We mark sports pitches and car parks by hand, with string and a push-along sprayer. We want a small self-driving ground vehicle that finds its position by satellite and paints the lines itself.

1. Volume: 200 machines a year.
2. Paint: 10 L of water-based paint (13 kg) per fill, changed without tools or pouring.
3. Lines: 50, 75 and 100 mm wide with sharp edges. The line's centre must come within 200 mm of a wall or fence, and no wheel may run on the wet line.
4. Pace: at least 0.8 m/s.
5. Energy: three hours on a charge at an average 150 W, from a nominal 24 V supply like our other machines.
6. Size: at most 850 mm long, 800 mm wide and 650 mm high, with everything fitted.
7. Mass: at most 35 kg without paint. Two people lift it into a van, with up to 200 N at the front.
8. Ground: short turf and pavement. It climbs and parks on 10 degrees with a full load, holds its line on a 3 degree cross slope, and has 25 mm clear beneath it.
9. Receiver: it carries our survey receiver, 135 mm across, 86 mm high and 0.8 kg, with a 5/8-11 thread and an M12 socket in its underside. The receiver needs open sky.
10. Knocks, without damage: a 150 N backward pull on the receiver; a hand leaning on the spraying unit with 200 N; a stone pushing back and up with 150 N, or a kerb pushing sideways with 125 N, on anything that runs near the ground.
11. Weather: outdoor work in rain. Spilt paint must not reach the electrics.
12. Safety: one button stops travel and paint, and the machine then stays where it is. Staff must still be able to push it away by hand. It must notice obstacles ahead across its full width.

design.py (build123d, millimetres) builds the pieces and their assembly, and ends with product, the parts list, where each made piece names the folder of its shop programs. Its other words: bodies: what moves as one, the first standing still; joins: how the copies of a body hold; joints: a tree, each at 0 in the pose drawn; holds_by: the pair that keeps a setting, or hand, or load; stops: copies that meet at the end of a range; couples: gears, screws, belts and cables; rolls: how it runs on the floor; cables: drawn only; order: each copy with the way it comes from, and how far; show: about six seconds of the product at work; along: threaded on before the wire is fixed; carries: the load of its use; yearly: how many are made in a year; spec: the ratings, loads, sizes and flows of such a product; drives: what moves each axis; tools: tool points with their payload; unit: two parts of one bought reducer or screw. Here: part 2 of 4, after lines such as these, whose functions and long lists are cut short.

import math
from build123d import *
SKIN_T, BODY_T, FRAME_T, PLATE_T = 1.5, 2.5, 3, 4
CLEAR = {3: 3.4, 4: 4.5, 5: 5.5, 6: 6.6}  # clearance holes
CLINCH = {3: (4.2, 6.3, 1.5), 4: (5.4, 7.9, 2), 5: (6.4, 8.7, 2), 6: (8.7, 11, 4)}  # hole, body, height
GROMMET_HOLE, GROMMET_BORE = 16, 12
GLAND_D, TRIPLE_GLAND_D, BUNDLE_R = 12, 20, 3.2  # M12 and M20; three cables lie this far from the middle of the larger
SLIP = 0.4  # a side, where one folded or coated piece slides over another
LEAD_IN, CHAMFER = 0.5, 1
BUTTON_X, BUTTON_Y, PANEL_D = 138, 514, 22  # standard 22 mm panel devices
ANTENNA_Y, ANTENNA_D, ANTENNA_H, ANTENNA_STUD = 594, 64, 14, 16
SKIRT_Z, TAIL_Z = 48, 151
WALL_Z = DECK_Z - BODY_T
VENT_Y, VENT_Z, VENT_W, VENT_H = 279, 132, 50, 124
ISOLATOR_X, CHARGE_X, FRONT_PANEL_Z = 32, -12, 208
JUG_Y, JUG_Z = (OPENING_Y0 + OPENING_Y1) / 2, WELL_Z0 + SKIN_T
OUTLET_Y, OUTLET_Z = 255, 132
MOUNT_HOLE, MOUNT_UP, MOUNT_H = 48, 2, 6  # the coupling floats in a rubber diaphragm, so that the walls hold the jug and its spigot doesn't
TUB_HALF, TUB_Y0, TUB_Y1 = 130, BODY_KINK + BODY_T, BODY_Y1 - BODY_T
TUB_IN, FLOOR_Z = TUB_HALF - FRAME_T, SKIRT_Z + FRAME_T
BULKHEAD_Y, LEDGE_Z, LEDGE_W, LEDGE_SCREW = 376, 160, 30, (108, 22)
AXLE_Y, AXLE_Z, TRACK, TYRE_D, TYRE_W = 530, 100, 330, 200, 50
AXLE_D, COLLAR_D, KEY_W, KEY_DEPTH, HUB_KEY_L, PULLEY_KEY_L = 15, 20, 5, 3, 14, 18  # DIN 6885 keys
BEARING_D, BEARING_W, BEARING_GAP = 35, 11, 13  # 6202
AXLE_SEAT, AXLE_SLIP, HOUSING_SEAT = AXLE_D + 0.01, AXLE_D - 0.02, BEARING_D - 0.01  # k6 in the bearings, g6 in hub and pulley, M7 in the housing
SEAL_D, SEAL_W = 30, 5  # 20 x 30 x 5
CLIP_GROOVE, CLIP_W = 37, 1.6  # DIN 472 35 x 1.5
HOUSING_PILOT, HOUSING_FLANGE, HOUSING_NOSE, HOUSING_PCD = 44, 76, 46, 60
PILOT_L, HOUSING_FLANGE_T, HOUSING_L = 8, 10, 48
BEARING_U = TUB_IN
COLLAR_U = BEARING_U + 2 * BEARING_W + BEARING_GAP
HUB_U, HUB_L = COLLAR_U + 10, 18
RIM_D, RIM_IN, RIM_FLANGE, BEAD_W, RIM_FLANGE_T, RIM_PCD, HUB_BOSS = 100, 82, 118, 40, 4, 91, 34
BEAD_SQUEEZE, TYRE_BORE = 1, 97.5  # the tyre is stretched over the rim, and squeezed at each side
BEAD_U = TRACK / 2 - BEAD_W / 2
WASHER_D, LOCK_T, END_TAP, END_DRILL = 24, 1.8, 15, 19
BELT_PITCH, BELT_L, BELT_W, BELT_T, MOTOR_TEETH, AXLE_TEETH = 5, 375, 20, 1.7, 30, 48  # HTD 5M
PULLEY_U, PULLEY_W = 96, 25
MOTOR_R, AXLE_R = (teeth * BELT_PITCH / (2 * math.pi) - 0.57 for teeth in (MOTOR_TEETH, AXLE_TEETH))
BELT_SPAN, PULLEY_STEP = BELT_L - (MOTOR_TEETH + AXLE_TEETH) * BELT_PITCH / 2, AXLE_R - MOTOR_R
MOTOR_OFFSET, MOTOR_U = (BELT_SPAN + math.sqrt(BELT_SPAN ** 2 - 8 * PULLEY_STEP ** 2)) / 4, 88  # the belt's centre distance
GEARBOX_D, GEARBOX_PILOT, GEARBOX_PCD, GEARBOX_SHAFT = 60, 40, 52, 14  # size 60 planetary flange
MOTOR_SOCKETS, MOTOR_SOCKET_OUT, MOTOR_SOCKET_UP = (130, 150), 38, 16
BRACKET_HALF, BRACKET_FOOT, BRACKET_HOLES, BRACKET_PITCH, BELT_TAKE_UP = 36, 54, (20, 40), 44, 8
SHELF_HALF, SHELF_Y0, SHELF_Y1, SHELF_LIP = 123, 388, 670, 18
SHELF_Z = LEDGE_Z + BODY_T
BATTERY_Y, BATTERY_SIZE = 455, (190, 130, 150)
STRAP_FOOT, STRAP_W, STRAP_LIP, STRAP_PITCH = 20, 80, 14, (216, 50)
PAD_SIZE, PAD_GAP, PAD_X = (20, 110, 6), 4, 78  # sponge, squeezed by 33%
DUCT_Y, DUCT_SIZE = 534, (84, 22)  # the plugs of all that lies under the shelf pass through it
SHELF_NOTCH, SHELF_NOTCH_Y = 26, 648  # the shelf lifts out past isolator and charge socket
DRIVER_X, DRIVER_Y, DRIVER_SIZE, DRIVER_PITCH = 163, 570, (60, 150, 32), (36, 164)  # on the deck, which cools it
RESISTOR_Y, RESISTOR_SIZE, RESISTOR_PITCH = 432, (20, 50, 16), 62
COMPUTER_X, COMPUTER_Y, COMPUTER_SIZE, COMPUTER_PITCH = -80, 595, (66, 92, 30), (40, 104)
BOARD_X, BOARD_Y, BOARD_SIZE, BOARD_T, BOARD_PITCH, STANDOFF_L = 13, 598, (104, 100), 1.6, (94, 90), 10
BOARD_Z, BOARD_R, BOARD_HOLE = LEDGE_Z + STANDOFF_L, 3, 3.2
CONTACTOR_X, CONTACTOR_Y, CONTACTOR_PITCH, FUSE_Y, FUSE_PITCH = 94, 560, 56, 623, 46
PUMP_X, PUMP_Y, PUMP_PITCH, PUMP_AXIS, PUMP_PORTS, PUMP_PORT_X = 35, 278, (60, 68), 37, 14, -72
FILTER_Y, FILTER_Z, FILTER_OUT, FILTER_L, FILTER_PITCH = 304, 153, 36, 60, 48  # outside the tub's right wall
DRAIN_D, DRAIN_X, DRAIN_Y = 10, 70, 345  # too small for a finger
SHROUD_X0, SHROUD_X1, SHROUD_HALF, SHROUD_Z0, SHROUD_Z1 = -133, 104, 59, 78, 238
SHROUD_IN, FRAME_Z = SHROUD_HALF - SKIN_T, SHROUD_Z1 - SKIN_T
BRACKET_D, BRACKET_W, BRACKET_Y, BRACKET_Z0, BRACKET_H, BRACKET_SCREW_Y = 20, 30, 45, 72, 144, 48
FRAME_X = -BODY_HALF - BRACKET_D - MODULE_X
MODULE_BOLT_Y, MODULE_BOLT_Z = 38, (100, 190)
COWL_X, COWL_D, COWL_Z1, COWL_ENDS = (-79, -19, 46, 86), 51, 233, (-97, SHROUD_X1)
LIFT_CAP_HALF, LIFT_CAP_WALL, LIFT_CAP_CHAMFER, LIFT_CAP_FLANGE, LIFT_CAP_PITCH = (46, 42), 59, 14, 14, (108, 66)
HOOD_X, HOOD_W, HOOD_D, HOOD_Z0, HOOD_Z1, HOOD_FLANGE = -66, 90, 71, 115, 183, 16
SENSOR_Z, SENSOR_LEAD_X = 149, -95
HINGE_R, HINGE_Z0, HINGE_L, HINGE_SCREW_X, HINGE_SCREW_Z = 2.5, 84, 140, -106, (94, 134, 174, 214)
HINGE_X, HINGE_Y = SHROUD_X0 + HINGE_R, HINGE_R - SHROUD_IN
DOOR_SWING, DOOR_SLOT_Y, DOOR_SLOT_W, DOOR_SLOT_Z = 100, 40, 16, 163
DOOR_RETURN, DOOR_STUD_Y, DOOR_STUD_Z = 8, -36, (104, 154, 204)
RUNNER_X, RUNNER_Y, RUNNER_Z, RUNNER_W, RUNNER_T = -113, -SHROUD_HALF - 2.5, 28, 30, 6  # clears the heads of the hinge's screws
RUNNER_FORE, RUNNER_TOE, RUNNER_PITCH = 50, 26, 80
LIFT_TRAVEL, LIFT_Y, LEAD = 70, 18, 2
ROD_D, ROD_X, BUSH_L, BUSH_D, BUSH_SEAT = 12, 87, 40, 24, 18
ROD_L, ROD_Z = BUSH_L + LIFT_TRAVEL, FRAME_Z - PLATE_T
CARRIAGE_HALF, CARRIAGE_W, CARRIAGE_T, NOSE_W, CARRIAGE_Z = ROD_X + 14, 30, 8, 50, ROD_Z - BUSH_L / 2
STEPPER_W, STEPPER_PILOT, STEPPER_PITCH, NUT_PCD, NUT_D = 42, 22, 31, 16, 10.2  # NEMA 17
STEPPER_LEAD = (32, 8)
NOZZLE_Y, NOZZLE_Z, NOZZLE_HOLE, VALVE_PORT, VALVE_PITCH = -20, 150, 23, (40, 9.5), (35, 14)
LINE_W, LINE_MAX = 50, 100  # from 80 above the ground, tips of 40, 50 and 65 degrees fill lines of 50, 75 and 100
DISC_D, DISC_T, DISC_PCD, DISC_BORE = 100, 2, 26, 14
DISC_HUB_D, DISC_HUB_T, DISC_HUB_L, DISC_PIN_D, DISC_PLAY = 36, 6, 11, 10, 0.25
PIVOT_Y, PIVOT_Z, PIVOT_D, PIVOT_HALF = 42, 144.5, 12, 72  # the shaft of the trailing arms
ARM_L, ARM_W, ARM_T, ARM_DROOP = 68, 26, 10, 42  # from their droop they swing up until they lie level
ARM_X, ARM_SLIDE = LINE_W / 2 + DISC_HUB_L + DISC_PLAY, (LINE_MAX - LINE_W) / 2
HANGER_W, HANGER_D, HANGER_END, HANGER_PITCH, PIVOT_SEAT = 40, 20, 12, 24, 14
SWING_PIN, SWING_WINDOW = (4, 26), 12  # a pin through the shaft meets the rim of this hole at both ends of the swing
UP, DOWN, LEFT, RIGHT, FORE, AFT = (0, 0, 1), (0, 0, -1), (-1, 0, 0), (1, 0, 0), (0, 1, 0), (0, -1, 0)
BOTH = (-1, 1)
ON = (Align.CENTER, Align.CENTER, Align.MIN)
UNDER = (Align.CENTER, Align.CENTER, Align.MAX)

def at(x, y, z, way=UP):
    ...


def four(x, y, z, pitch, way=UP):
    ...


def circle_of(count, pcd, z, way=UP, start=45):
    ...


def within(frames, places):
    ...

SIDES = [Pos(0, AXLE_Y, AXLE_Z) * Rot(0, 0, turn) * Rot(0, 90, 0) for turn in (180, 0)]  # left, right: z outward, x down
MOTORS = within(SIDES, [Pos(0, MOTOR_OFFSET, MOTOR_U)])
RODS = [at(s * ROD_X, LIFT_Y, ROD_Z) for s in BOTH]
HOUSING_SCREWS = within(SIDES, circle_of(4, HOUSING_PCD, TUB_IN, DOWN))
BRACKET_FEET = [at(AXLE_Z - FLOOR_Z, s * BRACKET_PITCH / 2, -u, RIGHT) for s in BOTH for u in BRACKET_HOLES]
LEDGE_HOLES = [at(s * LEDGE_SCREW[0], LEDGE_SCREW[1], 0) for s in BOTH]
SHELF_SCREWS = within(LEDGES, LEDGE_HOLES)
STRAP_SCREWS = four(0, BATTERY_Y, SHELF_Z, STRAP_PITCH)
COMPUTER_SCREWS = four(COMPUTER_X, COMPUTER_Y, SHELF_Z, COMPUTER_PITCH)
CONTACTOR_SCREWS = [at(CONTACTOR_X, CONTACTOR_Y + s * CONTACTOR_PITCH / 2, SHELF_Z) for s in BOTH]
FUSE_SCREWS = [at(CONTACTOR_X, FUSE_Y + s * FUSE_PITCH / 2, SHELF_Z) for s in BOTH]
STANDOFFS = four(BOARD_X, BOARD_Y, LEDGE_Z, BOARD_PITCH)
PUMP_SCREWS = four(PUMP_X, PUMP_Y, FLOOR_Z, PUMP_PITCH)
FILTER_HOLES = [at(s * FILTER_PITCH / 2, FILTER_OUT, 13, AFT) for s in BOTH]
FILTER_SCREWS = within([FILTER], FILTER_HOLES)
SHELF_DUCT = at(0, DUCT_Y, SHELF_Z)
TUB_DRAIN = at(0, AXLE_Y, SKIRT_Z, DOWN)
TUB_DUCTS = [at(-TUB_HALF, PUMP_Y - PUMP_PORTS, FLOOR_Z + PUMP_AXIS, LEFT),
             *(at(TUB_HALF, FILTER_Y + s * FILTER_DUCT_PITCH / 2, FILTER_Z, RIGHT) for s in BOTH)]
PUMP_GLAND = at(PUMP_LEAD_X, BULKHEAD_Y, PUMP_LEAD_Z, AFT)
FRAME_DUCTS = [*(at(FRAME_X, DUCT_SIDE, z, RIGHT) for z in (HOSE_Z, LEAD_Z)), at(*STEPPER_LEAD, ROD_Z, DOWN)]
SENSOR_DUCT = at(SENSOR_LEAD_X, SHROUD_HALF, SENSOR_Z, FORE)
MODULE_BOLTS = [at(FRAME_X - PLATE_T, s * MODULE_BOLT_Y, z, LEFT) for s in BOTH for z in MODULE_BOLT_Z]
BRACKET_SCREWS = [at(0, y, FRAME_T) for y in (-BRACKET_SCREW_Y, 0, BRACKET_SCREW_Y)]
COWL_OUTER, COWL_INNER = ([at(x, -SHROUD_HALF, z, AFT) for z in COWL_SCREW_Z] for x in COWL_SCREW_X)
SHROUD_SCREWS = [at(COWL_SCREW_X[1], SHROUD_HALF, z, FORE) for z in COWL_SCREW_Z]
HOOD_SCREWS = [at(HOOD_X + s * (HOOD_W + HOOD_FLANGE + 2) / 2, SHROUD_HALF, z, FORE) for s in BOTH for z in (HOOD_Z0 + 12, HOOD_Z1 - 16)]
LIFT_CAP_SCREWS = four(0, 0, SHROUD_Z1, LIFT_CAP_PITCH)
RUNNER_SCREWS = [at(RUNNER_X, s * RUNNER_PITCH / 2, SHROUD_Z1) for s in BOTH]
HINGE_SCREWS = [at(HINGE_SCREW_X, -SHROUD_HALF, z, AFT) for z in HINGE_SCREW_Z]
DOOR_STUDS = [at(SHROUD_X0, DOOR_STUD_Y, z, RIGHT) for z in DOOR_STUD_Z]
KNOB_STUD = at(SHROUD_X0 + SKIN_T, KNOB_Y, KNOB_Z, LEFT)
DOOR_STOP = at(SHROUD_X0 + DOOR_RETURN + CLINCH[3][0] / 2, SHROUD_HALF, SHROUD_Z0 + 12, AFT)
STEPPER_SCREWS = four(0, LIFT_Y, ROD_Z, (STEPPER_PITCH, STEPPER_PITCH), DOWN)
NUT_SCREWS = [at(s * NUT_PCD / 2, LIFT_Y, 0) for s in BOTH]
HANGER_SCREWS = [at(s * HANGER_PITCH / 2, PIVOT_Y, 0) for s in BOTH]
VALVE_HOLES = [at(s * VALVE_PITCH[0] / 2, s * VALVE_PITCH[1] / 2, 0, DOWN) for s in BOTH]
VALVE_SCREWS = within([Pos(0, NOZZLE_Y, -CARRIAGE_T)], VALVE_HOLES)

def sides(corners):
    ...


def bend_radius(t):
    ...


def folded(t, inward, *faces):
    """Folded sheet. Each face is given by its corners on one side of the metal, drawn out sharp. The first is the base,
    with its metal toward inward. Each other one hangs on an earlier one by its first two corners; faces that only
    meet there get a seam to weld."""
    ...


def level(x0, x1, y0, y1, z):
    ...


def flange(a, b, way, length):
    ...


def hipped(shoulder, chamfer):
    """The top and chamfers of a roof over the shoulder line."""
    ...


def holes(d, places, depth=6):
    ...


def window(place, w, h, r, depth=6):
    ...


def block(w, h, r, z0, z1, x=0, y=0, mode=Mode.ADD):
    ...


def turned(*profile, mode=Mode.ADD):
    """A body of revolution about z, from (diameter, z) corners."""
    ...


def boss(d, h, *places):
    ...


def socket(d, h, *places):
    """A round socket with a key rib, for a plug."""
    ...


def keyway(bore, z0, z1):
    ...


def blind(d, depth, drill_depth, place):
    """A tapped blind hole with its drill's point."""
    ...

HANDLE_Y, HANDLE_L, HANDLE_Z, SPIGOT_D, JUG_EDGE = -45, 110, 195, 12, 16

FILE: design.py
def make_antenna():
    with BuildPart() as antenna:
        Cylinder(ANTENNA_D / 2, ANTENNA_H, align=ON)
        fillet(antenna.edges().filter_by(GeomType.CIRCLE).sort_by(Axis.Z)[-1], 5)
        boss(ANTENNA_STUD, 14, at(0, 0, 0, DOWN))
    return antenna.part


def make_power_button():
    with BuildPart() as button:
        turned((0, 2), (15, 2), (16, 1.5), (17, 1.5), (18, 3), (24, 3), (26, 1.5), (26, 0), (PANEL_D, 0), (PANEL_D, -18), (18, -18), (18, -34), (0, -34))
    return button.part


STOP_TRAVEL = 4


def make_stop_switch():
    with BuildPart() as switch:
        turned((12, 5), (24, 5), (26, 3), (26, 0), (PANEL_D, 0), (PANEL_D, -18), (20, -18), (20, -38), (0, -38), (0, -14), (12, -14))
    return switch.part


def make_stop_knob():
    with BuildPart() as knob:
        turned((0, -14 + STOP_TRAVEL), (11.9, -14 + STOP_TRAVEL), (11.9, 5 + STOP_TRAVEL), (20, 5 + STOP_TRAVEL), (26, 12), (26, 19), (0, 19))
        fillet(knob.edges().filter_by(GeomType.CIRCLE).sort_by(Axis.Z)[-1], 4)
    return knob.part


# Spray module: shroud

def make_shroud():
    top = level(SHROUD_X0, SHROUD_X1, -SHROUD_HALF, SHROUD_IN, SHROUD_Z1)
    with BuildPart() as shroud:
        folded(SKIN_T, DOWN, top, flange(*top[:2], DOWN, SHROUD_Z1 - SHROUD_Z0))
        window(at(0, 0, SHROUD_Z1), 2 * LIFT_CAP_HALF[0] - 10, 2 * LIFT_CAP_HALF[1] - 4, 2)  # under the lift cap
        window(at(0, -SHROUD_HALF, SHROUD_Z0, AFT), LINE_MAX + 16, 2 * (PIVOT_Z + DISC_D / 2 - SHROUD_Z0), 8)  # the discs reach into the cowl
        holes(CLEAR[3], LIFT_CAP_SCREWS + COWL_INNER + HINGE_SCREWS)
        holes(CLEAR[5], RUNNER_SCREWS)
        holes(CLINCH[3][0], COWL_OUTER)
    return shroud.part


def make_shroud_wall():  # welded on, since the channel is too deep for the brake
    with BuildPart() as wall:
        folded(SKIN_T, AFT, flange((SHROUD_X0, SHROUD_HALF, SHROUD_Z0), (SHROUD_X1, SHROUD_HALF, SHROUD_Z0), UP, SHROUD_Z1 - SHROUD_Z0))
        holes(CLEAR[3], SHROUD_SCREWS)
        holes(CLINCH[3][0], [*HOOD_SCREWS, DOOR_STOP])
        holes(GROMMET_HOLE, [SENSOR_DUCT])
    return wall.part


def make_cowl():
    wall, back, height = -SHROUD_HALF - SKIN_T, -SHROUD_HALF - COWL_D, COWL_Z1 - SHROUD_Z0
    a, b, c, d = (Vector(x, y, COWL_Z1) for x, y in zip(COWL_X, (wall, back, back, wall)))
    edge = lambda corner: (corner, corner + Vector(DOWN) * height)
    with BuildPart() as cowl:
        folded(SKIN_T, FORE, flange(b, c, DOWN, height), [*edge(b), *edge(a)[::-1]], [*edge(c), *edge(d)[::-1]],
               flange(*edge(a), LEFT, COWL_X[0] - COWL_ENDS[0]), flange(*edge(d), RIGHT, COWL_ENDS[1] - COWL_X[3]), [b, c, d, a])
        holes(CLEAR[3], COWL_OUTER + COWL_INNER)
    return cowl.part


def make_lift_cap():
    x, y = LIFT_CAP_HALF
    shoulder = level(-x, x, -y, y, LIFT_CAP_WALL)
    feet = [flange((s * x, -y + 2, SKIN_T), (s * x, y - 2, SKIN_T), (s, 0, 0), LIFT_CAP_FLANGE) for s in BOTH]
    with BuildPart() as cap:
        folded(SKIN_T, DOWN, *hipped(shoulder, LIFT_CAP_CHAMFER), *(flange(a, b, DOWN, LIFT_CAP_WALL - SKIN_T) for a, b in sides(shoulder)), *feet)
        holes(CLEAR[3], four(0, 0, 0, LIFT_CAP_PITCH))
    return cap.part


def make_sensor_hood():
    x0, x1, front, wall = HOOD_X - HOOD_W / 2, HOOD_X + HOOD_W / 2, SHROUD_HALF + HOOD_D, SHROUD_HALF + SKIN_T
    face = flange((x0, front, HOOD_Z0), (x1, front, HOOD_Z0), UP, HOOD_Z1 - HOOD_Z0)
    feet = [flange((x, wall, HOOD_Z0), (x, wall, HOOD_Z1 - 4), way, HOOD_FLANGE) for x, way in ((x0, LEFT), (x1, RIGHT))]
    with BuildPart() as hood:
        folded(SKIN_T, AFT, face, *(flange(a, b, AFT, front - wall) for a, b in sides(face)[1:]), *feet)
        holes(PANEL_D + 0.3, [at(HOOD_X, front, SENSOR_Z, FORE)])
        holes(CLEAR[3], HOOD_SCREWS)
    return hood.part


def make_door():
    over = math.radians(DOOR_SWING - 90)
    heel = HINGE_Y + HINGE_R * (math.cos(over) + math.sin(over))  # meets the shroud's edge when wide open
    leaf = flange((SHROUD_X0, heel, SHROUD_Z0), (SHROUD_X0, SHROUD_IN - 0.5, SHROUD_Z0), UP, FRAME_Z - 1 - SHROUD_Z0)
    with BuildPart() as door:
        folded(SKIN_T, RIGHT, leaf, flange(*leaf[1:3], RIGHT, DOOR_RETURN))
        with BuildSketch(Plane(at(SHROUD_X0, DOOR_SLOT_Y, SHROUD_Z0, RIGHT))):
            SlotOverall(2 * (DOOR_SLOT_Z - SHROUD_Z0), DOOR_SLOT_W, rotation=90)
        extrude(amount=SKIN_T, mode=Mode.SUBTRACT)
        holes(3, [*DOOR_STUDS, KNOB_STUD])
    return door.part


def make_door_knob():
    with BuildPart() as knob:
        turned((3, 0), (6, 0), (6, 5), (12, 5), (12, 7), (11, 7.5), (3, 7.5))
    return knob.part


def make_runner():  # meets the ground when a hand leans on the module
    x0, x1 = RUNNER_X - RUNNER_W / 2, RUNNER_X + RUNNER_W / 2
    leg = flange((x0, RUNNER_Y, RUNNER_Z), (x1, RUNNER_Y, RUNNER_Z), UP, SHROUD_Z1 - RUNNER_Z)
    with BuildPart() as runner:
        folded(RUNNER_T, AFT, leg, flange(leg[3], leg[2], FORE, RUNNER_FORE - RUNNER_Y), flange(leg[0], leg[1], AFT, RUNNER_TOE))
        holes(CLEAR[5], raised(RUNNER_SCREWS, RUNNER_T), RUNNER_T)
    return runner.part


POST_BOLTS = [at(BRACKET_D / 2, MODULE_BOLT_Y - BRACKET_Y, z - BRACKET_Z0, RIGHT) for z in MODULE_BOLT_Z]
POST_SCREW, POST_TAP, POST_DRILL = at(0, BRACKET_SCREW_Y - BRACKET_Y, BRACKET_H), 10, 14


def make_bracket_post():
    with BuildPart() as post:
        Box(BRACKET_D, BRACKET_W, BRACKET_H, align=ON)
        holes(CLEAR[6], POST_BOLTS, BRACKET_D)
        blind(5, POST_TAP, POST_DRILL, POST_SCREW)
    return post.part


def make_bracket_cap():
    with BuildPart() as cap:
        block(BRACKET_D - 0.4, 2 * BRACKET_Y + BRACKET_W, 1.5, 0, FRAME_T)
        holes(CLEAR[5], BRACKET_SCREWS)
    return cap.part


# Spray module: frame and lift

def make_module_frame():
    half, side = SHROUD_IN - 5, SHROUD_IN - SLIP
    back = flange((FRAME_X, -side, SHROUD_Z0), (FRAME_X, side, SHROUD_Z0), UP, FRAME_Z - SHROUD_Z0)
    cheeks = [flange((FRAME_X, s * side, SHROUD_Z0), (FRAME_X, s * side, ROD_Z - 4), LEFT, 26) for s in BOTH]
    with BuildPart() as frame:
        folded(PLATE_T, LEFT, back, *cheeks, flange((FRAME_X, -half, FRAME_Z), (FRAME_X, half, FRAME_Z), LEFT, FRAME_X - SHROUD_X0 - SKIN_T))
        holes(CLEAR[6], MODULE_BOLTS)
        holes(GROMMET_HOLE, FRAME_DUCTS)
        holes(CLINCH[3][0], COWL_INNER + SHROUD_SCREWS + LIFT_CAP_SCREWS, 2 * PLATE_T)
        holes(CLINCH[5][0], RUNNER_SCREWS, 2 * PLATE_T)
        holes(6, RODS)
        holes(STEPPER_PILOT + 0.2, [at(0, LIFT_Y, ROD_Z)])
        holes(CLEAR[3], STEPPER_SCREWS)
        window(at(0, NOZZLE_Y, ROD_Z), 30, 30, 3)  # the valve rises through it
    return frame.part


CARRIAGE_R, NOSE_L, NUT_HOLE = 6, 90, NUT_D + 0.1
BUSH_SEATS = [at(s * ROD_X, LIFT_Y, 0) for s in BOTH]


def carriage_outline():
    with BuildSketch() as outline:
        with Locations((0, LIFT_Y)):
            Rectangle(2 * CARRIAGE_HALF, CARRIAGE_W)
        with Locations((0, PIVOT_Y + HANGER_D / 2)):
            Rectangle(NOSE_W, NOSE_L, align=(Align.CENTER, Align.MAX))
        fillet(outline.vertices(), CARRIAGE_R)
    return outline.sketch


def make_carriage():
    with BuildPart() as carriage:
        extrude(carriage_outline(), -CARRIAGE_T)
        holes(BUSH_SEAT, BUSH_SEATS, CARRIAGE_T)
        holes(NUT_HOLE, [at(0, LIFT_Y, 0)], CARRIAGE_T)
        holes(NOZZLE_HOLE, [at(0, NOZZLE_Y, 0)], CARRIAGE_T)
        holes(3, NUT_SCREWS, CARRIAGE_T)
        holes(CLEAR[4], VALVE_SCREWS, CARRIAGE_T)
        holes(CLEAR[5], HANGER_SCREWS, CARRIAGE_T)
    return carriage.part


ROD_FLATS, ROD_FLAT_L, ROD_TAP, ROD_DRILL = 10, 7, 12, 16


def make_guide_rod():
    with BuildPart() as rod:
        Cylinder(ROD_D / 2, ROD_L, align=UNDER)
        chamfer(rod.edges().filter_by(GeomType.CIRCLE), LEAD_IN)
        for end in (at(0, 0, 0), at(0, 0, -ROD_L, DOWN)):
            blind(6, ROD_TAP, ROD_DRILL, end)
        with Locations(*[(s * ROD_FLATS / 2 + s, 0, -ROD_L) for s in BOTH]):  # spanner flats
            Box(2, ROD_D, ROD_FLAT_L, align=ON, mode=Mode.SUBTRACT)
    return rod.part


BUSH_BORE, BUSH_SHANK, BUSH_END = ROD_D + 0.4, BUSH_SEAT + 0.09, BUSH_L / 2  # the shank is pressed in; the play takes up the rods' pitch
BUSH_GROOVE, BUSH_GROOVE_W, BUSH_CLIP_T = 17, 1.3, 1.2  # DIN 471 18 x 1.2
BUSH_OUTSIDE = [(BUSH_SHANK - 2 * CHAMFER, -BUSH_END), (BUSH_SHANK, CHAMFER - BUSH_END), (BUSH_SHANK, 0), (BUSH_D, 0), (BUSH_D, BUSH_END)]


def make_guide_bush():
    with BuildPart() as bush:
        turned(*BUSH_OUTSIDE, (BUSH_BORE, BUSH_END), (BUSH_BORE, LEAD_IN - BUSH_END), (BUSH_BORE + 2 * LEAD_IN, -BUSH_END))
        turned(*[(d, z - CARRIAGE_T) for d, z in ((BUSH_GROOVE, 0), (BUSH_D, 0), (BUSH_D, -BUSH_GROOVE_W), (BUSH_GROOVE, -BUSH_GROOVE_W))], mode=Mode.SUBTRACT)
    return bush.part


HANGER_TOP, HANGER_TAP, HANGER_DRILL = CARRIAGE_Z - CARRIAGE_T - PIVOT_Z, 14, 18
HANGER_TAPS = [at(s * HANGER_PITCH / 2, 0, HANGER_TOP) for s in BOTH]
HANGER_BORE, HANGER_WINDOW = at(HANGER_W / 2, 0, 0, RIGHT), at(0, HANGER_D / 2, 0, FORE)


def make_hanger():
    with BuildPart() as hanger:
        with Locations((0, 0, -HANGER_END)):
            Box(HANGER_W, HANGER_D, HANGER_END + HANGER_TOP, align=ON)
        holes(SWING_WINDOW, [HANGER_WINDOW], HANGER_D)
        holes(PIVOT_SEAT, [HANGER_BORE], HANGER_W)
        for place in HANGER_TAPS:
            blind(5, HANGER_TAP, HANGER_DRILL, place)
    return hanger.part


PIVOT_FLANGE = 1


def make_pivot_bush():  # its shank is pressed in
    shank_d, bore = PIVOT_SEAT + 0.06, PIVOT_D + 0.08
    with BuildPart() as bush:
        turned((bore, PIVOT_FLANGE), (20, PIVOT_FLANGE), (20, 0), (shank_d, 0), (shank_d, -10.5), (shank_d - 1, -11), (bore, -11))
    return bush.part


PIVOT_GROOVE, PIVOT_GROOVE_W, PIVOT_CLIP_T, PIVOT_CLIP_X = 11.5, 1.1, 1, HANGER_W / 2 + PIVOT_FLANGE + 0.2  # DIN 471 12 x 1
TRACK_W, TRACK_DEPTH, TRACK_L = 5.2, 2.5, ARM_SLIDE + 5  # the thumb screws run in these slots, which key the arms and end their travel
TRACKS = [Location(Plane((PIVOT_D / 2 - TRACK_DEPTH, 0, s * (ARM_X + ARM_T / 2 + ARM_SLIDE / 2)), x_dir=UP, z_dir=RIGHT)) for s in BOTH]
SWING_HOLE = Rot(0, 0, ARM_DROOP / 2) * at(0, PIVOT_D / 2, 0, FORE)


def make_pivot_shaft():
    with BuildPart() as shaft:
        Cylinder(PIVOT_D / 2, 2 * PIVOT_HALF)
        chamfer(shaft.edges().filter_by(GeomType.CIRCLE), LEAD_IN)
        for s in BOTH:
            near, far = s * PIVOT_CLIP_X, s * (PIVOT_CLIP_X + PIVOT_GROOVE_W)
            turned((PIVOT_GROOVE, near), (PIVOT_SEAT, near), (PIVOT_SEAT, far), (PIVOT_GROOVE, far), mode=Mode.SUBTRACT)
        for place in TRACKS:
            key_seat(place, TRACK_L, TRACK_W)
        holes(SWING_PIN[0], [SWING_HOLE], PIVOT_D)
    return shaft.part


def make_swing_pin():  # drawn as it sits in its hole
    with BuildPart() as pin:
        Cylinder(SWING_PIN[0] / 2, SWING_PIN[1])
        chamfer(pin.edges().filter_by(GeomType.CIRCLE), 0.3)
        Hole(1.2)
    return pin.part


ARM_BORE = PIVOT_D + 0.03
ARM_EYE, ARM_AXLE, ARM_CLAMP = at(ARM_T / 2, 0, 0, RIGHT), at(ARM_T / 2, -ARM_L, 0, RIGHT), at(0, 0, ARM_W / 2)


def arm_blank():
    with BuildPart() as blank:
        with BuildSketch(Plane.YZ):
            with Locations((-ARM_L / 2, 0)):
                SlotCenterToCenter(ARM_L, ARM_W)
        extrude(amount=ARM_T / 2, both=True)
    return blank.part


def make_disc_arm():
    with BuildPart() as arm:
        add(arm_blank())
        holes(ARM_BORE, [ARM_EYE], ARM_T)
        holes(CLEAR[6], [ARM_AXLE], ARM_T)
        holes(5, [ARM_CLAMP], ARM_W / 2)
    return arm.part


DISC_SCREWS = circle_of(3, DISC_PCD, 0, DOWN, 90)


def make_shield_disc():
    with BuildPart() as disc:
        Cylinder(DISC_D / 2, DISC_T, align=ON)
        holes(DISC_BORE, [at(0, 0, 0)])
        holes(CLEAR[3], DISC_SCREWS)
    return disc.part


DISC_HUB_BORE, DISC_SPIGOT, DISC_BOSS, DISC_FLANGE_Z = DISC_PIN_D + 0.2, DISC_BORE - 0.3, 16, DISC_T + DISC_HUB_T


def make_disc_hub():
    with BuildPart() as hub:
        turned((DISC_HUB_BORE, 0), (DISC_SPIGOT, 0), (DISC_SPIGOT, DISC_T), (DISC_HUB_D, DISC_T), (DISC_HUB_D, DISC_FLANGE_Z), (DISC_BOSS, DISC_FLANGE_Z),
               (DISC_BOSS, DISC_HUB_L), (DISC_HUB_BORE, DISC_HUB_L))
        holes(3, DISC_SCREWS, DISC_HUB_L)
    return hub.part


PIN_HEAD, PIN_FLATS, PIN_HEAD_T, PIN_THREAD, PIN_RELIEF_D, PIN_RELIEF_W = 15, 13, 3, 6, 4.6, 2
PIN_BACK, PIN_SHOULDER = -DISC_PLAY - PIN_HEAD_T, DISC_HUB_L + DISC_PLAY
PIN_TIP = PIN_SHOULDER + ARM_T + 9
PIN_END = [(PIN_RELIEF_D, PIN_TIP), (PIN_THREAD, PIN_TIP - (PIN_THREAD - PIN_RELIEF_D) / 2)]
PIN_BODY = [(DISC_PIN_D, PIN_SHOULDER), (DISC_PIN_D, -DISC_PLAY), (PIN_HEAD, -DISC_PLAY), (PIN_HEAD, PIN_BACK)]


def make_disc_pin():
    with BuildPart() as pin:
        turned((0, PIN_TIP), *PIN_END, (PIN_THREAD, PIN_SHOULDER + PIN_RELIEF_W), (PIN_RELIEF_D, PIN_SHOULDER + PIN_RELIEF_W), (PIN_RELIEF_D, PIN_SHOULDER),
               *PIN_BODY, (0, PIN_BACK))
        with Locations(*[(s * PIN_FLATS / 2 + s, 0, PIN_BACK) for s in BOTH]):  # spanner flats
            Box(2, PIN_HEAD, PIN_HEAD_T, align=ON, mode=Mode.SUBTRACT)
    return pin.part


def make_stepper():
    with BuildPart() as stepper:
        with BuildSketch() as section:
            Rectangle(STEPPER_W, STEPPER_W)
            chamfer(section.vertices(), 4)
        extrude(amount=40)
        block(38, 38, 6, 40, 54)  # encoder
        boss(STEPPER_PILOT, 2, at(0, 0, 0, DOWN))
        block(18, 14, 1, 24, 38, STEPPER_LEAD[0] - 4, STEPPER_LEAD[1] - LIFT_Y)
        holes(8.06, [at(0, 0, 0)], 36)
        holes(3, four(0, 0, 0, (STEPPER_PITCH, STEPPER_PITCH)), 6)
        holes(26, [at(0, 0, 20)], 12.03)
    return stepper.part


def make_lead_screw():
    with BuildPart() as screw:
        turned((0, -ROD_L), (7, -ROD_L), (8, 0.5 - ROD_L), (8, 8), (25.6, 8), (25.6, 32), (8, 32), (8, 35), (0, 35))
    return screw.part


def make_lead_nut():
    with BuildPart() as nut:
        turned((8.06, -10), (NUT_D, -10), (NUT_D, 0), (22, 0), (22, 3.5), (8.06, 3.5))
        holes(CLEAR[3], circle_of(2, NUT_PCD, 0, start=0))
    return nut.part


TIP_SEAT, TIP_FLANGE, TIP_FLATS, NOZZLE_SEAL, BAYONET_Z = 5, 8, 8.4, 2, 14  # heights above the tip's end, but 8.4 across its flats; the gasket is squeezed from 2.5 to 2


def make_spray_valve():  # valve and bayonet are one moulding; its two screws set the fan square to the line
    port, tip = at(VALVE_PORT[0], 0, VALVE_PORT[1], LEFT), NOZZLE_Z - CARRIAGE_Z
    end, pilot = tip + TIP_FLANGE + NOZZLE_SEAL, NOZZLE_HOLE - 0.2
    with BuildPart() as valve:
        block(46, 26, 3, 0, 19)
        turned((0, 19), (25, 19), (25, 52), (12, 52), (12, 57), (0, 57))  # coil
        turned((0, 0), (pilot, 0), (pilot, 1 - CARRIAGE_T), (20, -CARRIAGE_T), (20, tip + 20), (17, tip + 20), (17, end), (0, end))
        with Locations(at(0, 0, tip + BAYONET_Z, FORE)):  # bayonet lugs
            Cylinder(2, 22)
        boss(13, 18, port)
        block(16, 11, 1, 4, 16, 0, -18)  # socket
        holes(4, VALVE_HOLES, 9)
        holes(5, [port], VALVE_PORT[0])
        holes(5, [at(0, 0, tip)], VALVE_PORT[1] + 3 - tip)
    return valve.part


def tip_shank(play, z0, z1, mode):
    """Its two flats key the tip in the cap."""
    with BuildSketch(Plane.XY.offset(z0)) as outline:
        Circle(5 + play)
        Rectangle(12, TIP_FLATS + 2 * play, mode=Mode.INTERSECT)
    extrude(outline.sketch, z1 - z0, mode=mode)


def make_nozzle_cap():
    reach, lug, pocket = 11.3, 2.05, TIP_FLANGE + 1.5
    with BuildPart() as cap:
        turned((0, 3), (22, 3), (27, 8), (27, 19.5), (17.2, 19.5), (17.2, pocket), (15.2, pocket), (15.2, TIP_SEAT), (0, TIP_SEAT))
        with Locations(*[(0, s * 16, 8) for s in BOTH]):  # wings
            Box(4, 7, 11, align=ON)
        tip_shank(0.1, 0, TIP_SEAT, Mode.SUBTRACT)
        with Locations((0, 0, BAYONET_Z - lug)):  # the lugs come in along x, and turn a quarter to y
            Box(2 * reach, 2 * lug, 10, align=ON, mode=Mode.SUBTRACT)
        with BuildSketch(Plane.XZ):
            with Locations(*[(s * (reach - 2), BAYONET_Z) for s in BOTH]):
                Rectangle(4, 2 * lug)
        revolve(axis=Axis.Z, revolution_arc=90, mode=Mode.SUBTRACT)
        with Locations((0, 0, BAYONET_Z)):
            Box(2 * lug, 2 * reach, 2 * lug, mode=Mode.SUBTRACT)
    return cap.part


def make_nozzle_tip():
    with BuildPart() as tip:
        tip_shank(0, 0, TIP_SEAT, Mode.ADD)
        boss(15, TIP_FLANGE - TIP_SEAT, at(0, 0, TIP_SEAT))
        turned((0, 0), (1, 0), (5, 3), (5, TIP_FLANGE), (0, TIP_FLANGE), mode=Mode.SUBTRACT)
        Box(10, 0.8, 1.2, align=ON, mode=Mode.SUBTRACT)  # the fan's slit
    return tip.part


def make_sensor():
    with BuildPart() as sensor:
        turned((0, 2), (16, 2), (16, 3), (25, 3), (26, 0), (PANEL_D, 0), (PANEL_D, -22), (12, -22), (12, -28), (0, -28))
    return sensor.part


def knuckles(first, d, play):
    step = HINGE_L / 7
    with Locations(*[(0, 0, k * step - play) for k in range(first, 7, 2)]):
        Cylinder(d / 2, step + 2 * play, align=ON, mode=Mode.ADD if play <= 0 else Mode.SUBTRACT)


HINGE_BOSSES = [at(HINGE_SCREW_X - HINGE_X, -HINGE_R, z - HINGE_Z0, FORE) for z in HINGE_SCREW_Z]


def make_hinge_leaf():
    with BuildPart() as leaf:
        with Locations((0, -HINGE_R, 0)):
            Box(32, 1, HINGE_L, align=Align.MIN)
        knuckles(1, 2 * HINGE_R + 1.6, 0.1)
        knuckles(0, 2 * HINGE_R, 0)
        Cylinder(1.25, HINGE_L, align=ON)
        boss(6.5, 4.5, *HINGE_BOSSES)
        holes(3, HINGE_BOSSES)
    return leaf.part


def make_hinge_flap():
    with BuildPart() as flap:
        with Locations((SKIN_T - HINGE_R, 0, 0)):
            Box(1, 26, HINGE_L, align=Align.MIN)
        knuckles(0, 2 * HINGE_R + 0.4, 0.1)
        knuckles(1, 2 * HINGE_R - 0.1, -0.1)
        holes(2.5, [at(0, 0, 0)], HINGE_L)
        holes(CLEAR[3], [at(0, DOOR_STUD_Y - HINGE_Y, z - HINGE_Z0, RIGHT) for z in DOOR_STUD_Z])
    return flap.part


# Drive tub

def make_drive_tub():
    floor = level(-TUB_HALF, TUB_HALF, TUB_Y0, TUB_Y1, SKIRT_Z)
    with BuildPart() as tub:
        folded(FRAME_T, UP, floor, *(flange(a, b, UP, WALL_Z - SKIRT_Z) for a, b in sides(floor)[1::2]))
        holes(HOUSING_PILOT + 0.3, within(SIDES, [at(0, 0, TUB_IN)]))
        holes(CLEAR[6], HOUSING_SCREWS)
        for place in within(MOTORS, BRACKET_FEET):
            with BuildSketch(Plane.XY.offset(SKIRT_Z)):
                with Locations((place.position.X, place.position.Y)):
                    SlotCenterToCenter(BELT_TAKE_UP, CLEAR[6], rotation=90)
            extrude(amount=FRAME_T, mode=Mode.SUBTRACT)
        holes(CLINCH[4][0], PUMP_SCREWS + FILTER_SCREWS)
        holes(DRAIN_D, [*(at(s * DRAIN_X, DRAIN_Y, FLOOR_Z) for s in BOTH), TUB_DRAIN])
        holes(GROMMET_HOLE, TUB_DUCTS)
        for k in range(4):  # air for the pump
            window(at(-TUB_HALF, VENT_Y + 14 * k, VENT_Z, LEFT), 7, 36, 3)
    return tub.part


def make_bulkhead():  # parts the paint bay from the electrics
    with BuildPart() as bulkhead:
        with BuildSketch(Plane.XZ.offset(-BULKHEAD_Y)) as web:
            with Locations((0, FLOOR_Z)):
                Rectangle(2 * TUB_IN, WALL_Z - FLOOR_Z, align=(Align.CENTER, Align.MIN))
            chamfer(web.vertices().group_by(Axis.Y)[0], bend_radius(FRAME_T) - 1)
        extrude(amount=-FRAME_T)
        holes(GLAND_D + 0.3, [PUMP_GLAND])
    return bulkhead.part


def make_ledge():
    with BuildPart() as ledge:
        Box(2 * TUB_IN, LEDGE_W, FRAME_T, align=(Align.CENTER, Align.MIN, Align.MAX))
        holes(CLINCH[5][0], LEDGE_HOLES)
    return ledge.part


def make_shelf():
    floor = level(-SHELF_HALF, SHELF_HALF, SHELF_Y0, SHELF_Y1, LEDGE_Z)
    with BuildPart() as shelf:
        folded(BODY_T, UP, floor, *(flange(a, b, UP, SHELF_LIP) for a, b in sides(floor)[1::2]))
        holes(CLEAR[5], SHELF_SCREWS)
        holes(CLINCH[4][0], STRAP_SCREWS + CONTACTOR_SCREWS + FUSE_SCREWS)
        holes(CLINCH[3][0], COMPUTER_SCREWS + STANDOFFS)
        window(SHELF_DUCT, *DUCT_SIZE, DUCT_SIZE[1] / 2 - 1)
        window(at((ISOLATOR_X + CHARGE_X) / 2, SHELF_Y1, SHELF_Z), ISOLATOR_X - CHARGE_X + SHELF_NOTCH, 2 * (SHELF_Y1 - SHELF_NOTCH_Y), 3)
    return shelf.part


def make_battery_strap():  # its legs reach round the battery's corners
    x, y, z = BATTERY_SIZE[0] / 2 + SKIN_T + 0.5, BATTERY_SIZE[1] / 2 + SKIN_T + 0.5, BATTERY_SIZE[2] + PAD_GAP + SKIN_T
    flat = y - SKIN_T - bend_radius(SKIN_T)
    legs = [flange((s * x, -y, z), (s * x, y, z), DOWN, z - SKIN_T) for s in BOTH]
    lips = [flange((i * x, j * y, STRAP_LIP), (i * x, j * y, z - 2 * STRAP_LIP), (-i, 0, 0), STRAP_LIP) for i in BOTH for j in BOTH]
    feet = [flange((s * x, -STRAP_W / 2, SKIN_T), (s * x, STRAP_W / 2, SKIN_T), (s, 0, 0), STRAP_FOOT) for s in BOTH]
    with BuildPart() as strap:
        folded(SKIN_T, DOWN, level(-x, x, -flat, flat, z), *legs, *lips, *feet)
        holes(CLEAR[4], four(0, 0, 0, STRAP_PITCH))
    return strap.part


def make_battery_pad():
    with BuildPart() as pad:
        Box(*PAD_SIZE, align=UNDER)
    return pad.part


# Wheel drive

HOUSING_U = TUB_HALF - PILOT_L
FLANGE_Z, CLIP_Z, SEAT_Z = PILOT_L + HOUSING_FLANGE_T, BEARING_U - HOUSING_U, COLLAR_U - HOUSING_U
HOUSING_BACK = [(HOUSING_PILOT - 2 * LEAD_IN, 0), (HOUSING_PILOT, LEAD_IN), (HOUSING_PILOT, PILOT_L), (HOUSING_FLANGE, PILOT_L), (HOUSING_FLANGE, FLANGE_Z)]
HOUSING_FRONT = [(HOUSING_NOSE - 2 * CHAMFER, HOUSING_L), (HOUSING_NOSE, HOUSING_L - CHAMFER), (HOUSING_NOSE, FLANGE_Z)]
HOUSING_BORE = [(BEARING_D + 2 * LEAD_IN, 0), (HOUSING_SEAT, LEAD_IN), (HOUSING_SEAT, SEAT_Z), (SEAL_D, SEAT_Z)]

SEAL_MOUTH = [(SEAL_D + 2 * LEAD_IN, HOUSING_L), (SEAL_D, HOUSING_L - LEAD_IN)]
HOUSING_HOLES = circle_of(4, HOUSING_PCD, FLANGE_Z)


def make_bearing_housing():
    with BuildPart() as housing:
        turned(*HOUSING_BACK, *HOUSING_FRONT[::-1], *SEAL_MOUTH, *HOUSING_BORE[::-1])
        turned((0, CLIP_Z - CLIP_W), (CLIP_GROOVE, CLIP_Z - CLIP_W), (CLIP_GROOVE, CLIP_Z), (0, CLIP_Z), mode=Mode.SUBTRACT)
        holes(6, HOUSING_HOLES, HOUSING_FLANGE_T)
    return housing.part


AXLE_Z0, AXLE_Z1 = PULLEY_U + 0.5 - COLLAR_U, HUB_U + HUB_L - 0.5 - COLLAR_U  # short of the hubs, so that the end washers clamp them
COLLAR_L = HUB_U - COLLAR_U
AXLE_STEP = BEARING_U - COLLAR_U - 2  # under the pulley's spacer
AXLE_INBOARD = [(AXLE_SLIP - 2 * LEAD_IN, AXLE_Z0), (AXLE_SLIP, AXLE_Z0 + LEAD_IN), (AXLE_SLIP, AXLE_STEP - 1), (AXLE_SEAT, AXLE_STEP), (AXLE_SEAT, 0),
                (COLLAR_D - CHAMFER, 0), (COLLAR_D, CHAMFER), (COLLAR_D, COLLAR_L)]
AXLE_OUTBOARD = [(AXLE_SLIP - 2 * LEAD_IN, AXLE_Z1), (AXLE_SLIP, AXLE_Z1 - LEAD_IN), (AXLE_SLIP, COLLAR_L)]
AXLE_KEYS = ((PULLEY_U + PULLEY_W / 2, PULLEY_KEY_L), (HUB_U + HUB_L / 2, HUB_KEY_L))


def key_seat(place, length, width=KEY_W):
    with BuildSketch(Plane(place)) as seat:
        SlotOverall(length, width)
    extrude(seat.sketch, width, mode=Mode.SUBTRACT)


def on_shaft(d, z):
    """The floor of a key seat."""
    return Location(Plane((d / 2 - KEY_DEPTH, 0, z), x_dir=UP, z_dir=RIGHT))


def make_axle():
    with BuildPart() as axle:
        turned((0, AXLE_Z0), *AXLE_INBOARD, *AXLE_OUTBOARD[::-1], (0, AXLE_Z1))
        for end in (at(0, 0, AXLE_Z1), at(0, 0, AXLE_Z0, DOWN)):
            blind(6, END_TAP, END_DRILL, end)
        for u, length in AXLE_KEYS:
            key_seat(on_shaft(AXLE_D, u - COLLAR_U), length)
    return axle.part


SPACER_BORE, OUTER_SPACER = AXLE_D + 0.2, (BEARING_D - 0.2, 30)
PULLEY_GAP = BEARING_U - PULLEY_U - PULLEY_W


def sleeve(d, bore, length):
    turned((bore, 0), (d, 0), (d, length), (bore, length))


def make_inner_spacer():
    with BuildPart() as spacer:
        sleeve(COLLAR_D, SPACER_BORE, BEARING_GAP)
    return spacer.part


def make_outer_spacer():
    with BuildPart() as spacer:
        sleeve(*OUTER_SPACER, BEARING_GAP)
    return spacer.part


def make_pulley_spacer():
    with BuildPart() as spacer:
        sleeve(COLLAR_D, SPACER_BORE, PULLEY_GAP)
    return spacer.part


def make_end_washer():
    with BuildPart() as washer:
        sleeve(WASHER_D, CLEAR[6], FRAME_T)
    return washer.part


RIM_SCREWS = circle_of(6, RIM_PCD, 0, start=30)
RIM_TAP, RIM_DRILL, LIGHTENING_D = 9, 12, 20
RIM_BACK, BEAD_Z, RIM_FACE = BEAD_U - RIM_FLANGE_T - HUB_U, BEAD_U - HUB_U, BEAD_U + BEAD_W - HUB_U
HUB_OUTSIDE = [(HUB_BOSS, HUB_L), (HUB_BOSS, RIM_FACE), (RIM_D - 2 * CHAMFER, RIM_FACE), (RIM_D, RIM_FACE - CHAMFER), (RIM_D, BEAD_Z), (RIM_FLANGE, BEAD_Z),
               (RIM_FLANGE, RIM_BACK)]
HUB_POCKET = [(RIM_IN, RIM_BACK), (RIM_IN, 0), (AXLE_D + 2 * LEAD_IN, 0), (AXLE_D, LEAD_IN)]
HUB_TAPS, LIGHTENING = [Pos(0, 0, RIM_FACE) * place for place in RIM_SCREWS], circle_of(6, 58, RIM_FACE, start=0)


def make_wheel_hub():
    with BuildPart() as hub:
        turned(*HUB_OUTSIDE, *HUB_POCKET, (AXLE_D, HUB_L))
        keyway(AXLE_D, 0, HUB_L)
        for place in HUB_TAPS:
            blind(4, RIM_TAP, RIM_DRILL, place)
        holes(LIGHTENING_D, LIGHTENING, RIM_FACE)
    return hub.part


def make_rim_ring():
    with BuildPart() as ring:
        sleeve(RIM_FLANGE, RIM_IN - 4, FRAME_T)
        holes(CLEAR[4], RIM_SCREWS)
    return ring.part


def make_tyre():
    half, bead = TYRE_W / 2, BEAD_W / 2 + BEAD_SQUEEZE
    with BuildPart() as tyre:
        with BuildSketch(Plane.XZ) as section:
            Polygon((TYRE_BORE / 2, -bead), (RIM_FLANGE / 2 + 1, -bead), (RIM_FLANGE / 2 + 8, -half), (TYRE_D / 2, -half),
                    (TYRE_D / 2, half), (RIM_FLANGE / 2 + 8, half), (RIM_FLANGE / 2 + 1, bead), (TYRE_BORE / 2, bead), align=None)
            fillet(section.vertices().group_by(Axis.X)[-1], 16)
            with Locations((TYRE_D / 2, -6), (TYRE_D / 2, 6)):  # tread grooves
                Rectangle(5, 2.5, mode=Mode.SUBTRACT)
        revolve(axis=Axis.Z)
        with PolarLocations(TYRE_D / 2, 24):
            with Locations((0, 0, -19), (0, 0, 19)):
                Box(12, 4, 14, mode=Mode.SUBTRACT)
    return tyre.part


def pulley(r, teeth, bore, flange_t=0):
    """HTD 5M teeth, with or without flanges."""
    with BuildSketch(Plane.XY.offset(flange_t)) as toothed:
        Circle(r)
        with PolarLocations(r - 0.6, teeth):
            Circle(1.5, mode=Mode.SUBTRACT)
    extrude(toothed.sketch, PULLEY_W - 2 * flange_t)
    if flange_t:
        boss(2 * r + 7, flange_t, at(0, 0, 0), at(0, 0, PULLEY_W - flange_t))
    holes(bore, [at(0, 0, 0)], PULLEY_W)
    keyway(bore, 0, PULLEY_W)


def make_axle_pulley():  # no flanges, so that the belt slides on and off
    with BuildPart() as part:
        pulley(AXLE_R, AXLE_TEETH, AXLE_D)
    return part.part


SET_SCREW = at(-GEARBOX_SHAFT / 2 - 12, 0, PULLEY_W / 2, LEFT)


def make_motor_pulley():
    with BuildPart() as part:
        pulley(MOTOR_R, MOTOR_TEETH, GEARBOX_SHAFT, 1.5)
        holes(5, [SET_SCREW], 13)
    return part.part


def make_belt():  # its back only, without the teeth
    lean = math.asin(PULLEY_STEP / MOTOR_OFFSET)
    with BuildPart() as belt:
        for grow, mode in ((BELT_T, Mode.ADD), (0, Mode.SUBTRACT)):
            big, small = AXLE_R + grow, MOTOR_R + grow
            a, b = (big * math.cos(lean), big * math.sin(lean)), (small * math.cos(lean), MOTOR_OFFSET + small * math.sin(lean))
            with BuildSketch():
                with BuildLine():
                    Line(a, b)
                    ThreePointArc(b, (0, MOTOR_OFFSET + small), (-b[0], b[1]))
                    Line((-b[0], b[1]), (-a[0], a[1]))
                    ThreePointArc((-a[0], a[1]), (0, -big), a)
                make_face()
            extrude(amount=BELT_W, mode=mode)
    return belt.part


GEARBOX_SCREWS = circle_of(4, GEARBOX_PCD, PLATE_T)


def make_motor_bracket():
    floor = AXLE_Z - FLOOR_Z
    root = (floor, -BRACKET_HALF, PLATE_T), (floor, BRACKET_HALF, PLATE_T)
    with BuildPart() as bracket:
        folded(PLATE_T, DOWN, flange(*root, LEFT, floor + 32), flange(*root, DOWN, BRACKET_FOOT))
        holes(GEARBOX_PILOT + 0.3, [at(0, 0, 0)])
        holes(CLEAR[5], GEARBOX_SCREWS)
        holes(CLINCH[6][0], BRACKET_FEET)
    return bracket.part


def make_gearmotor():
    with BuildPart() as motor:
        turned((0, -56), (GEARBOX_D, -56), (GEARBOX_D, 0), (GEARBOX_PILOT, 0), (GEARBOX_PILOT, 3), (0, 3))  # gearbox
        block(GEARBOX_D, GEARBOX_D, 6, -70, -56)
        block(57, 57, 8, -140, -70)  # motor
        turned((0, -180), (52, -180), (54, -178), (54, -140), (0, -140))  # brake and encoder
        socket(12, MOTOR_SOCKET_OUT - 18, *[at(-MOTOR_SOCKET_UP, -18, -u, AFT) for u in MOTOR_SOCKETS])
        holes(5, circle_of(4, GEARBOX_PCD, 0), 10)
        holes(17.06, [at(0, 0, 0)], 10)
        holes(30.06, [at(0, 0, -14)], 4.03)
    return motor.part


MOTOR_KEY_Z = PULLEY_U + PULLEY_W / 2 - MOTOR_U


def make_gearmotor_shaft():
    shoulder = PULLEY_U - MOTOR_U
    with BuildPart() as shaft:
        turned((0, -18), (30, -18), (30, -10), (17, -10), (17, shoulder), (GEARBOX_SHAFT, shoulder), (GEARBOX_SHAFT, shoulder + PULLEY_W - 0.5),
               (GEARBOX_SHAFT - 1, shoulder + PULLEY_W), (0, shoulder + PULLEY_W))
        key_seat(on_shaft(GEARBOX_SHAFT, MOTOR_KEY_Z), PULLEY_KEY_L)
    return shaft.part


def make_key(length):
    with BuildPart() as key:
        with BuildSketch():
            SlotOverall(length, KEY_W)
        extrude(amount=KEY_W)
    return key.part


def make_ring(d, bore, width):
    with BuildPart() as ring:
        sleeve(d, bore, width)
    return ring.part


def make_circlip(d, bore, width):
    with BuildPart() as clip:
        sleeve(d, bore, width)
        Box(d, d / 5, width, align=(Align.MIN, Align.CENTER, Align.MIN), mode=Mode.SUBTRACT)
    return clip.part


def make_shaft_seal():  # its rubber case is larger than the seat
    with BuildPart() as seal:
        turned((SEAL_D + 0.3, 0), (SEAL_D + 0.3, SEAL_W), (22, SEAL_W), (COLLAR_D, 1.5), (22, 0.5), (24, 3.5), (27, 3.5), (27, 0))
    return seal.part


# Electrics and paint circuit, all bought but the control board

BATTERY_LEADS = {"plus": (74, 120), "minus": (50, 120), "board": (50, 100), "charge": (-72, 120), "release": (-50, 100)}  # x, z on its front


def make_battery():
    with BuildPart() as battery:
        Box(*BATTERY_SIZE, align=ON)
        fillet(battery.edges(), 5)
        socket(13, 6, *[at(x, BATTERY_SIZE[1] / 2, z, FORE) for x, z in BATTERY_LEADS.values()])
    return battery.part


def cased(size, ears, places, screw):
    """A case on a flat base with ears for its screws."""
    block(*ears, 3, 0, 2)
    block(size[0], size[1], 3, 2, size[2])
    holes(CLEAR[screw], places)


DRIVER_LEADS = {"resistor": (15, -62), "minus": (-15, -40), "release": (15, -30), "plus": (-15, -20), "right encoder": (15, -10), "right motor": (-15, 0),
                "left motor": (15, 10), "left encoder": (-15, 20), "bus": (15, 30), "enable": (-15, 40)}


def make_motor_driver():
    with BuildPart() as driver:
        cased(DRIVER_SIZE, (DRIVER_SIZE[0], DRIVER_PITCH[1] + 10), four(0, 0, 0, DRIVER_PITCH), 4)
        socket(12, 6, *[at(x, y, DRIVER_SIZE[2]) for x, y in DRIVER_LEADS.values()])
        with Locations(*[(x, 63, DRIVER_SIZE[2]) for x in range(-24, 25, 6)]):  # fins
            Box(2, 20, 8, align=ON)
    return driver.part


def make_brake_resistor():
    with BuildPart() as resistor:
        cased(RESISTOR_SIZE, (RESISTOR_SIZE[0], RESISTOR_PITCH + 10), [at(0, s * RESISTOR_PITCH / 2, 0) for s in BOTH], 4)
        socket(8, 6, at(0, 0, RESISTOR_SIZE[2]))
    return resistor.part


COMPUTER_LEADS = {"button": (-20, -34), "display": (-20, -12), "receiver": (-20, 10), "antenna": (-20, 32), "bus": (20, -30), "board": (20, 15)}


def make_computer():
    with BuildPart() as computer:
        cased(COMPUTER_SIZE, (COMPUTER_SIZE[0], COMPUTER_PITCH[1] + 10), four(0, 0, 0, COMPUTER_PITCH), 3)
        socket(11, 6, *[at(x, y, COMPUTER_SIZE[2]) for x, y in COMPUTER_LEADS.values()])
    return computer.part


CONTACTOR_H, FUSE_H, STUD_OUT = 52, 26, 10
CONTACTOR_LEADS = {"in": (10, 8), "out": (-10, -8), "coil": (-10, 12)}


def make_contactor():
    with BuildPart() as contactor:
        cased((42, 42, CONTACTOR_H), (24, CONTACTOR_PITCH + 10), [at(0, s * CONTACTOR_PITCH / 2, 0) for s in BOTH], 4)
        boss(12, STUD_OUT, *[at(*CONTACTOR_LEADS[name], CONTACTOR_H) for name in ("in", "out")])
        socket(8, STUD_OUT, at(*CONTACTOR_LEADS["coil"], CONTACTOR_H))
    return contactor.part


def make_fuse_holder():
    with BuildPart() as holder:
        cased((40, 34, FUSE_H), (18, FUSE_PITCH + 10), [at(0, s * FUSE_PITCH / 2, 0) for s in BOTH], 4)
        boss(10, STUD_OUT, *[at(s * 13, 0, FUSE_H) for s in BOTH])
        block(8, 28, 1, FUSE_H, FUSE_H + 14)  # the blade fuse
    return holder.part


PANEL_DEPTH = 36


def make_isolator():
    with BuildPart() as isolator:
        turned((0, 6), (30, 6), (32, 0), (PANEL_D, 0), (PANEL_D, 6 - PANEL_DEPTH), (0, 6 - PANEL_DEPTH))
        block(28, 8, 3, 6, 16)  # key
        boss(8, 6, *[at(s * 6, 0, 6 - PANEL_DEPTH, DOWN) for s in BOTH])
    return isolator.part


def make_charge_socket():
    with BuildPart() as charge:
        turned((0, -4), (16, -4), (16, 7), (25, 7), (25, 5), (24, 5), (24, 2), (28, 2), (28, 0), (PANEL_D, 0), (PANEL_D, -22), (14, -22), (14, -PANEL_DEPTH),
               (0, -PANEL_DEPTH))
        boss(13, 9, at(0, 0, -4))
        holes(2.5, circle_of(3, 7, 5), 9)  # the contacts lie sunk in these
    return charge.part


def make_charge_cap():  # its strap isn't drawn
    with BuildPart() as cap:
        turned((0, 7), (25, 7), (25, 5), (24, 5), (24, 2.5), (29, 2.5), (29, 8), (27, 10), (0, 10))
        block(10, 12, 3, 7.5, 10, y=16)  # tab
    return cap.part


def make_control_board():
    with BuildPart() as board:
        block(*BOARD_SIZE, BOARD_R, 0, BOARD_T)
        holes(BOARD_HOLE, four(0, 0, 0, BOARD_PITCH))
    return board.part


PUMP_LEAD = (50, 32, PUMP_AXIS)


def make_pump():
    port_x = PUMP_PORT_X - PUMP_X
    with BuildPart() as pump:
        block(PUMP_PITCH[0] + 16, PUMP_PITCH[1] + 14, 6, 4, 7)
        boss(12, 4, *four(0, 0, 0, PUMP_PITCH))  # rubber feet
        block(60, 30, 3, 7, 16)
        boss(52, 96, at(-36, 0, PUMP_AXIS, RIGHT))  # motor
        with BuildSketch(Plane(at(-36, 0, PUMP_AXIS, LEFT))):
            RectangleRounded(60, 56, 12)
        extrude(amount=55)  # head, with the bypass valve
        ports = [at(port_x, s * PUMP_PORTS, PUMP_AXIS, RIGHT) for s in BOTH]
        boss(15, 17, *ports)
        socket(10, 10, at(*PUMP_LEAD, AFT))
        holes(6, ports, 30)
        holes(CLEAR[4], four(0, 0, 0, PUMP_PITCH), 8)
    return pump.part


FILTER_LUG_T = 4


def make_filter():
    with BuildPart() as strainer:
        turned((0, 10), (34, 10), (38, 6), (38, -14), (40, -14), (40, -26), (34, -26), (32, -58), (24, -64), (0, -64))
        with Locations(at(0, 0, 0, RIGHT)):
            Cylinder(7.5, FILTER_L)
        with Locations((0, FILTER_OUT, -8)):
            Box(FILTER_PITCH + 16, FILTER_LUG_T, 29, align=(Align.CENTER, Align.MAX, Align.MIN))
        with Locations((0, FILTER_OUT, -8)):
            Box(14, FILTER_OUT, 16, align=(Align.CENTER, Align.MAX, Align.MIN))
        turned((0, 4), (28, 4), (28, -56), (0, -56), mode=Mode.SUBTRACT)
        holes(6, [at(0, 0, 0, RIGHT)], FILTER_L)
        holes(CLEAR[4], FILTER_HOLES)
    return strainer.part


COUPLING_L, ELBOW_PORT = 16, 14


def make_coupling():  # its funnel catches the spigot from 6 aside
    with BuildPart() as coupling:
        turned((SPIGOT_D + 0.1, 5), (22, 10), (24, 10), (24, 3), (32, 3), (32, 0), (PANEL_D, 0), (PANEL_D, -COUPLING_L), (8, -COUPLING_L), (8, -2),
               (SPIGOT_D + 0.1, -2))
    return coupling.part


def make_coupling_mount():  # its hub is drawn free: the coupling's nut squeezes it by 14%
    top, low, rim, web = MOUNT_UP + 0.5, MOUNT_UP - MOUNT_H - 0.5, MOUNT_HOLE - 5, 32
    with BuildPart() as mount:
        turned((PANEL_D, top), (web, top), (web, 0), (rim, 0), (rim, MOUNT_UP), (MOUNT_HOLE + 6, MOUNT_UP), (MOUNT_HOLE + 6, 0), (MOUNT_HOLE, 0),
               (MOUNT_HOLE, -SKIN_T), (MOUNT_HOLE + 1.6, -SKIN_T), (MOUNT_HOLE - 1, low), (rim, low), (rim, -SKIN_T), (web, -SKIN_T), (web, low), (PANEL_D, low))
    return mount.part


def make_elbow():
    rise = JUG_Z + MOUNT_UP - COUPLING_L - OUTLET_Z
    with BuildPart() as elbow:
        turned((0, -7), (13, -7), (13, rise), (8, rise), (8, rise + 12), (0, rise + 12))
        boss(12, ELBOW_PORT, at(0, 0, 0, LEFT))
        holes(5.5, [at(0, 0, rise + 12)], rise + 15)
        holes(5, [at(-ELBOW_PORT, 0, 0, LEFT)], ELBOW_PORT)
    return elbow.part


def make_grommet(t):
    with BuildPart() as grommet:
        turned((GROMMET_BORE, 1.5), (20, 1.5), (20, 0), (GROMMET_HOLE, 0), (GROMMET_HOLE, -t), (GROMMET_HOLE + 1.4, -t), (GROMMET_HOLE - 1, -t - 2),
               (GROMMET_BORE, -t - 2))
    return grommet.part


def make_shelf_grommet():
    w, h = DUCT_SIZE
    with BuildPart() as grommet:
        for grow, z0, z1, mode in ((2, 0, 1.5, Mode.ADD), (0, -BODY_T, 0, Mode.ADD), (0.7, -BODY_T - 1.5, -BODY_T, Mode.ADD), (-2, -5, 5, Mode.SUBTRACT)):
            block(w + 2 * grow, h + 2 * grow, h / 2 - 1 + grow, z0, z1, mode=mode)
    return grommet.part


def make_drain_valve():  # its rubber lips let water out, and none in
    with BuildPart() as valve:
        turned((1, 7), (3, 7), (8, 1.5), (14, 1.5), (14, 0), (DRAIN_D, 0), (DRAIN_D, -FRAME_T), (DRAIN_D + 1.4, -FRAME_T), (DRAIN_D - 1, -FRAME_T - 1.5),
               (6, -FRAME_T - 1.5), (6, 0), (1, 5.5))
    return valve.part


BUNDLE = [(BUNDLE_R * math.sin(a), BUNDLE_R * math.cos(a)) for a in map(math.radians, (240, 120, 0))]  # valve, lift, sensor: forward and outward


def gland(d, flats, length):
    boss(d, 8, at(0, 0, 0, DOWN))
    hexagon(flats, 0, 3.5)
    boss(d, length, at(0, 0, 0))
    hexagon(flats, 5.5, length - 6)
    turned((0, length - 6), (flats, length - 6), (d, length), (0, length))
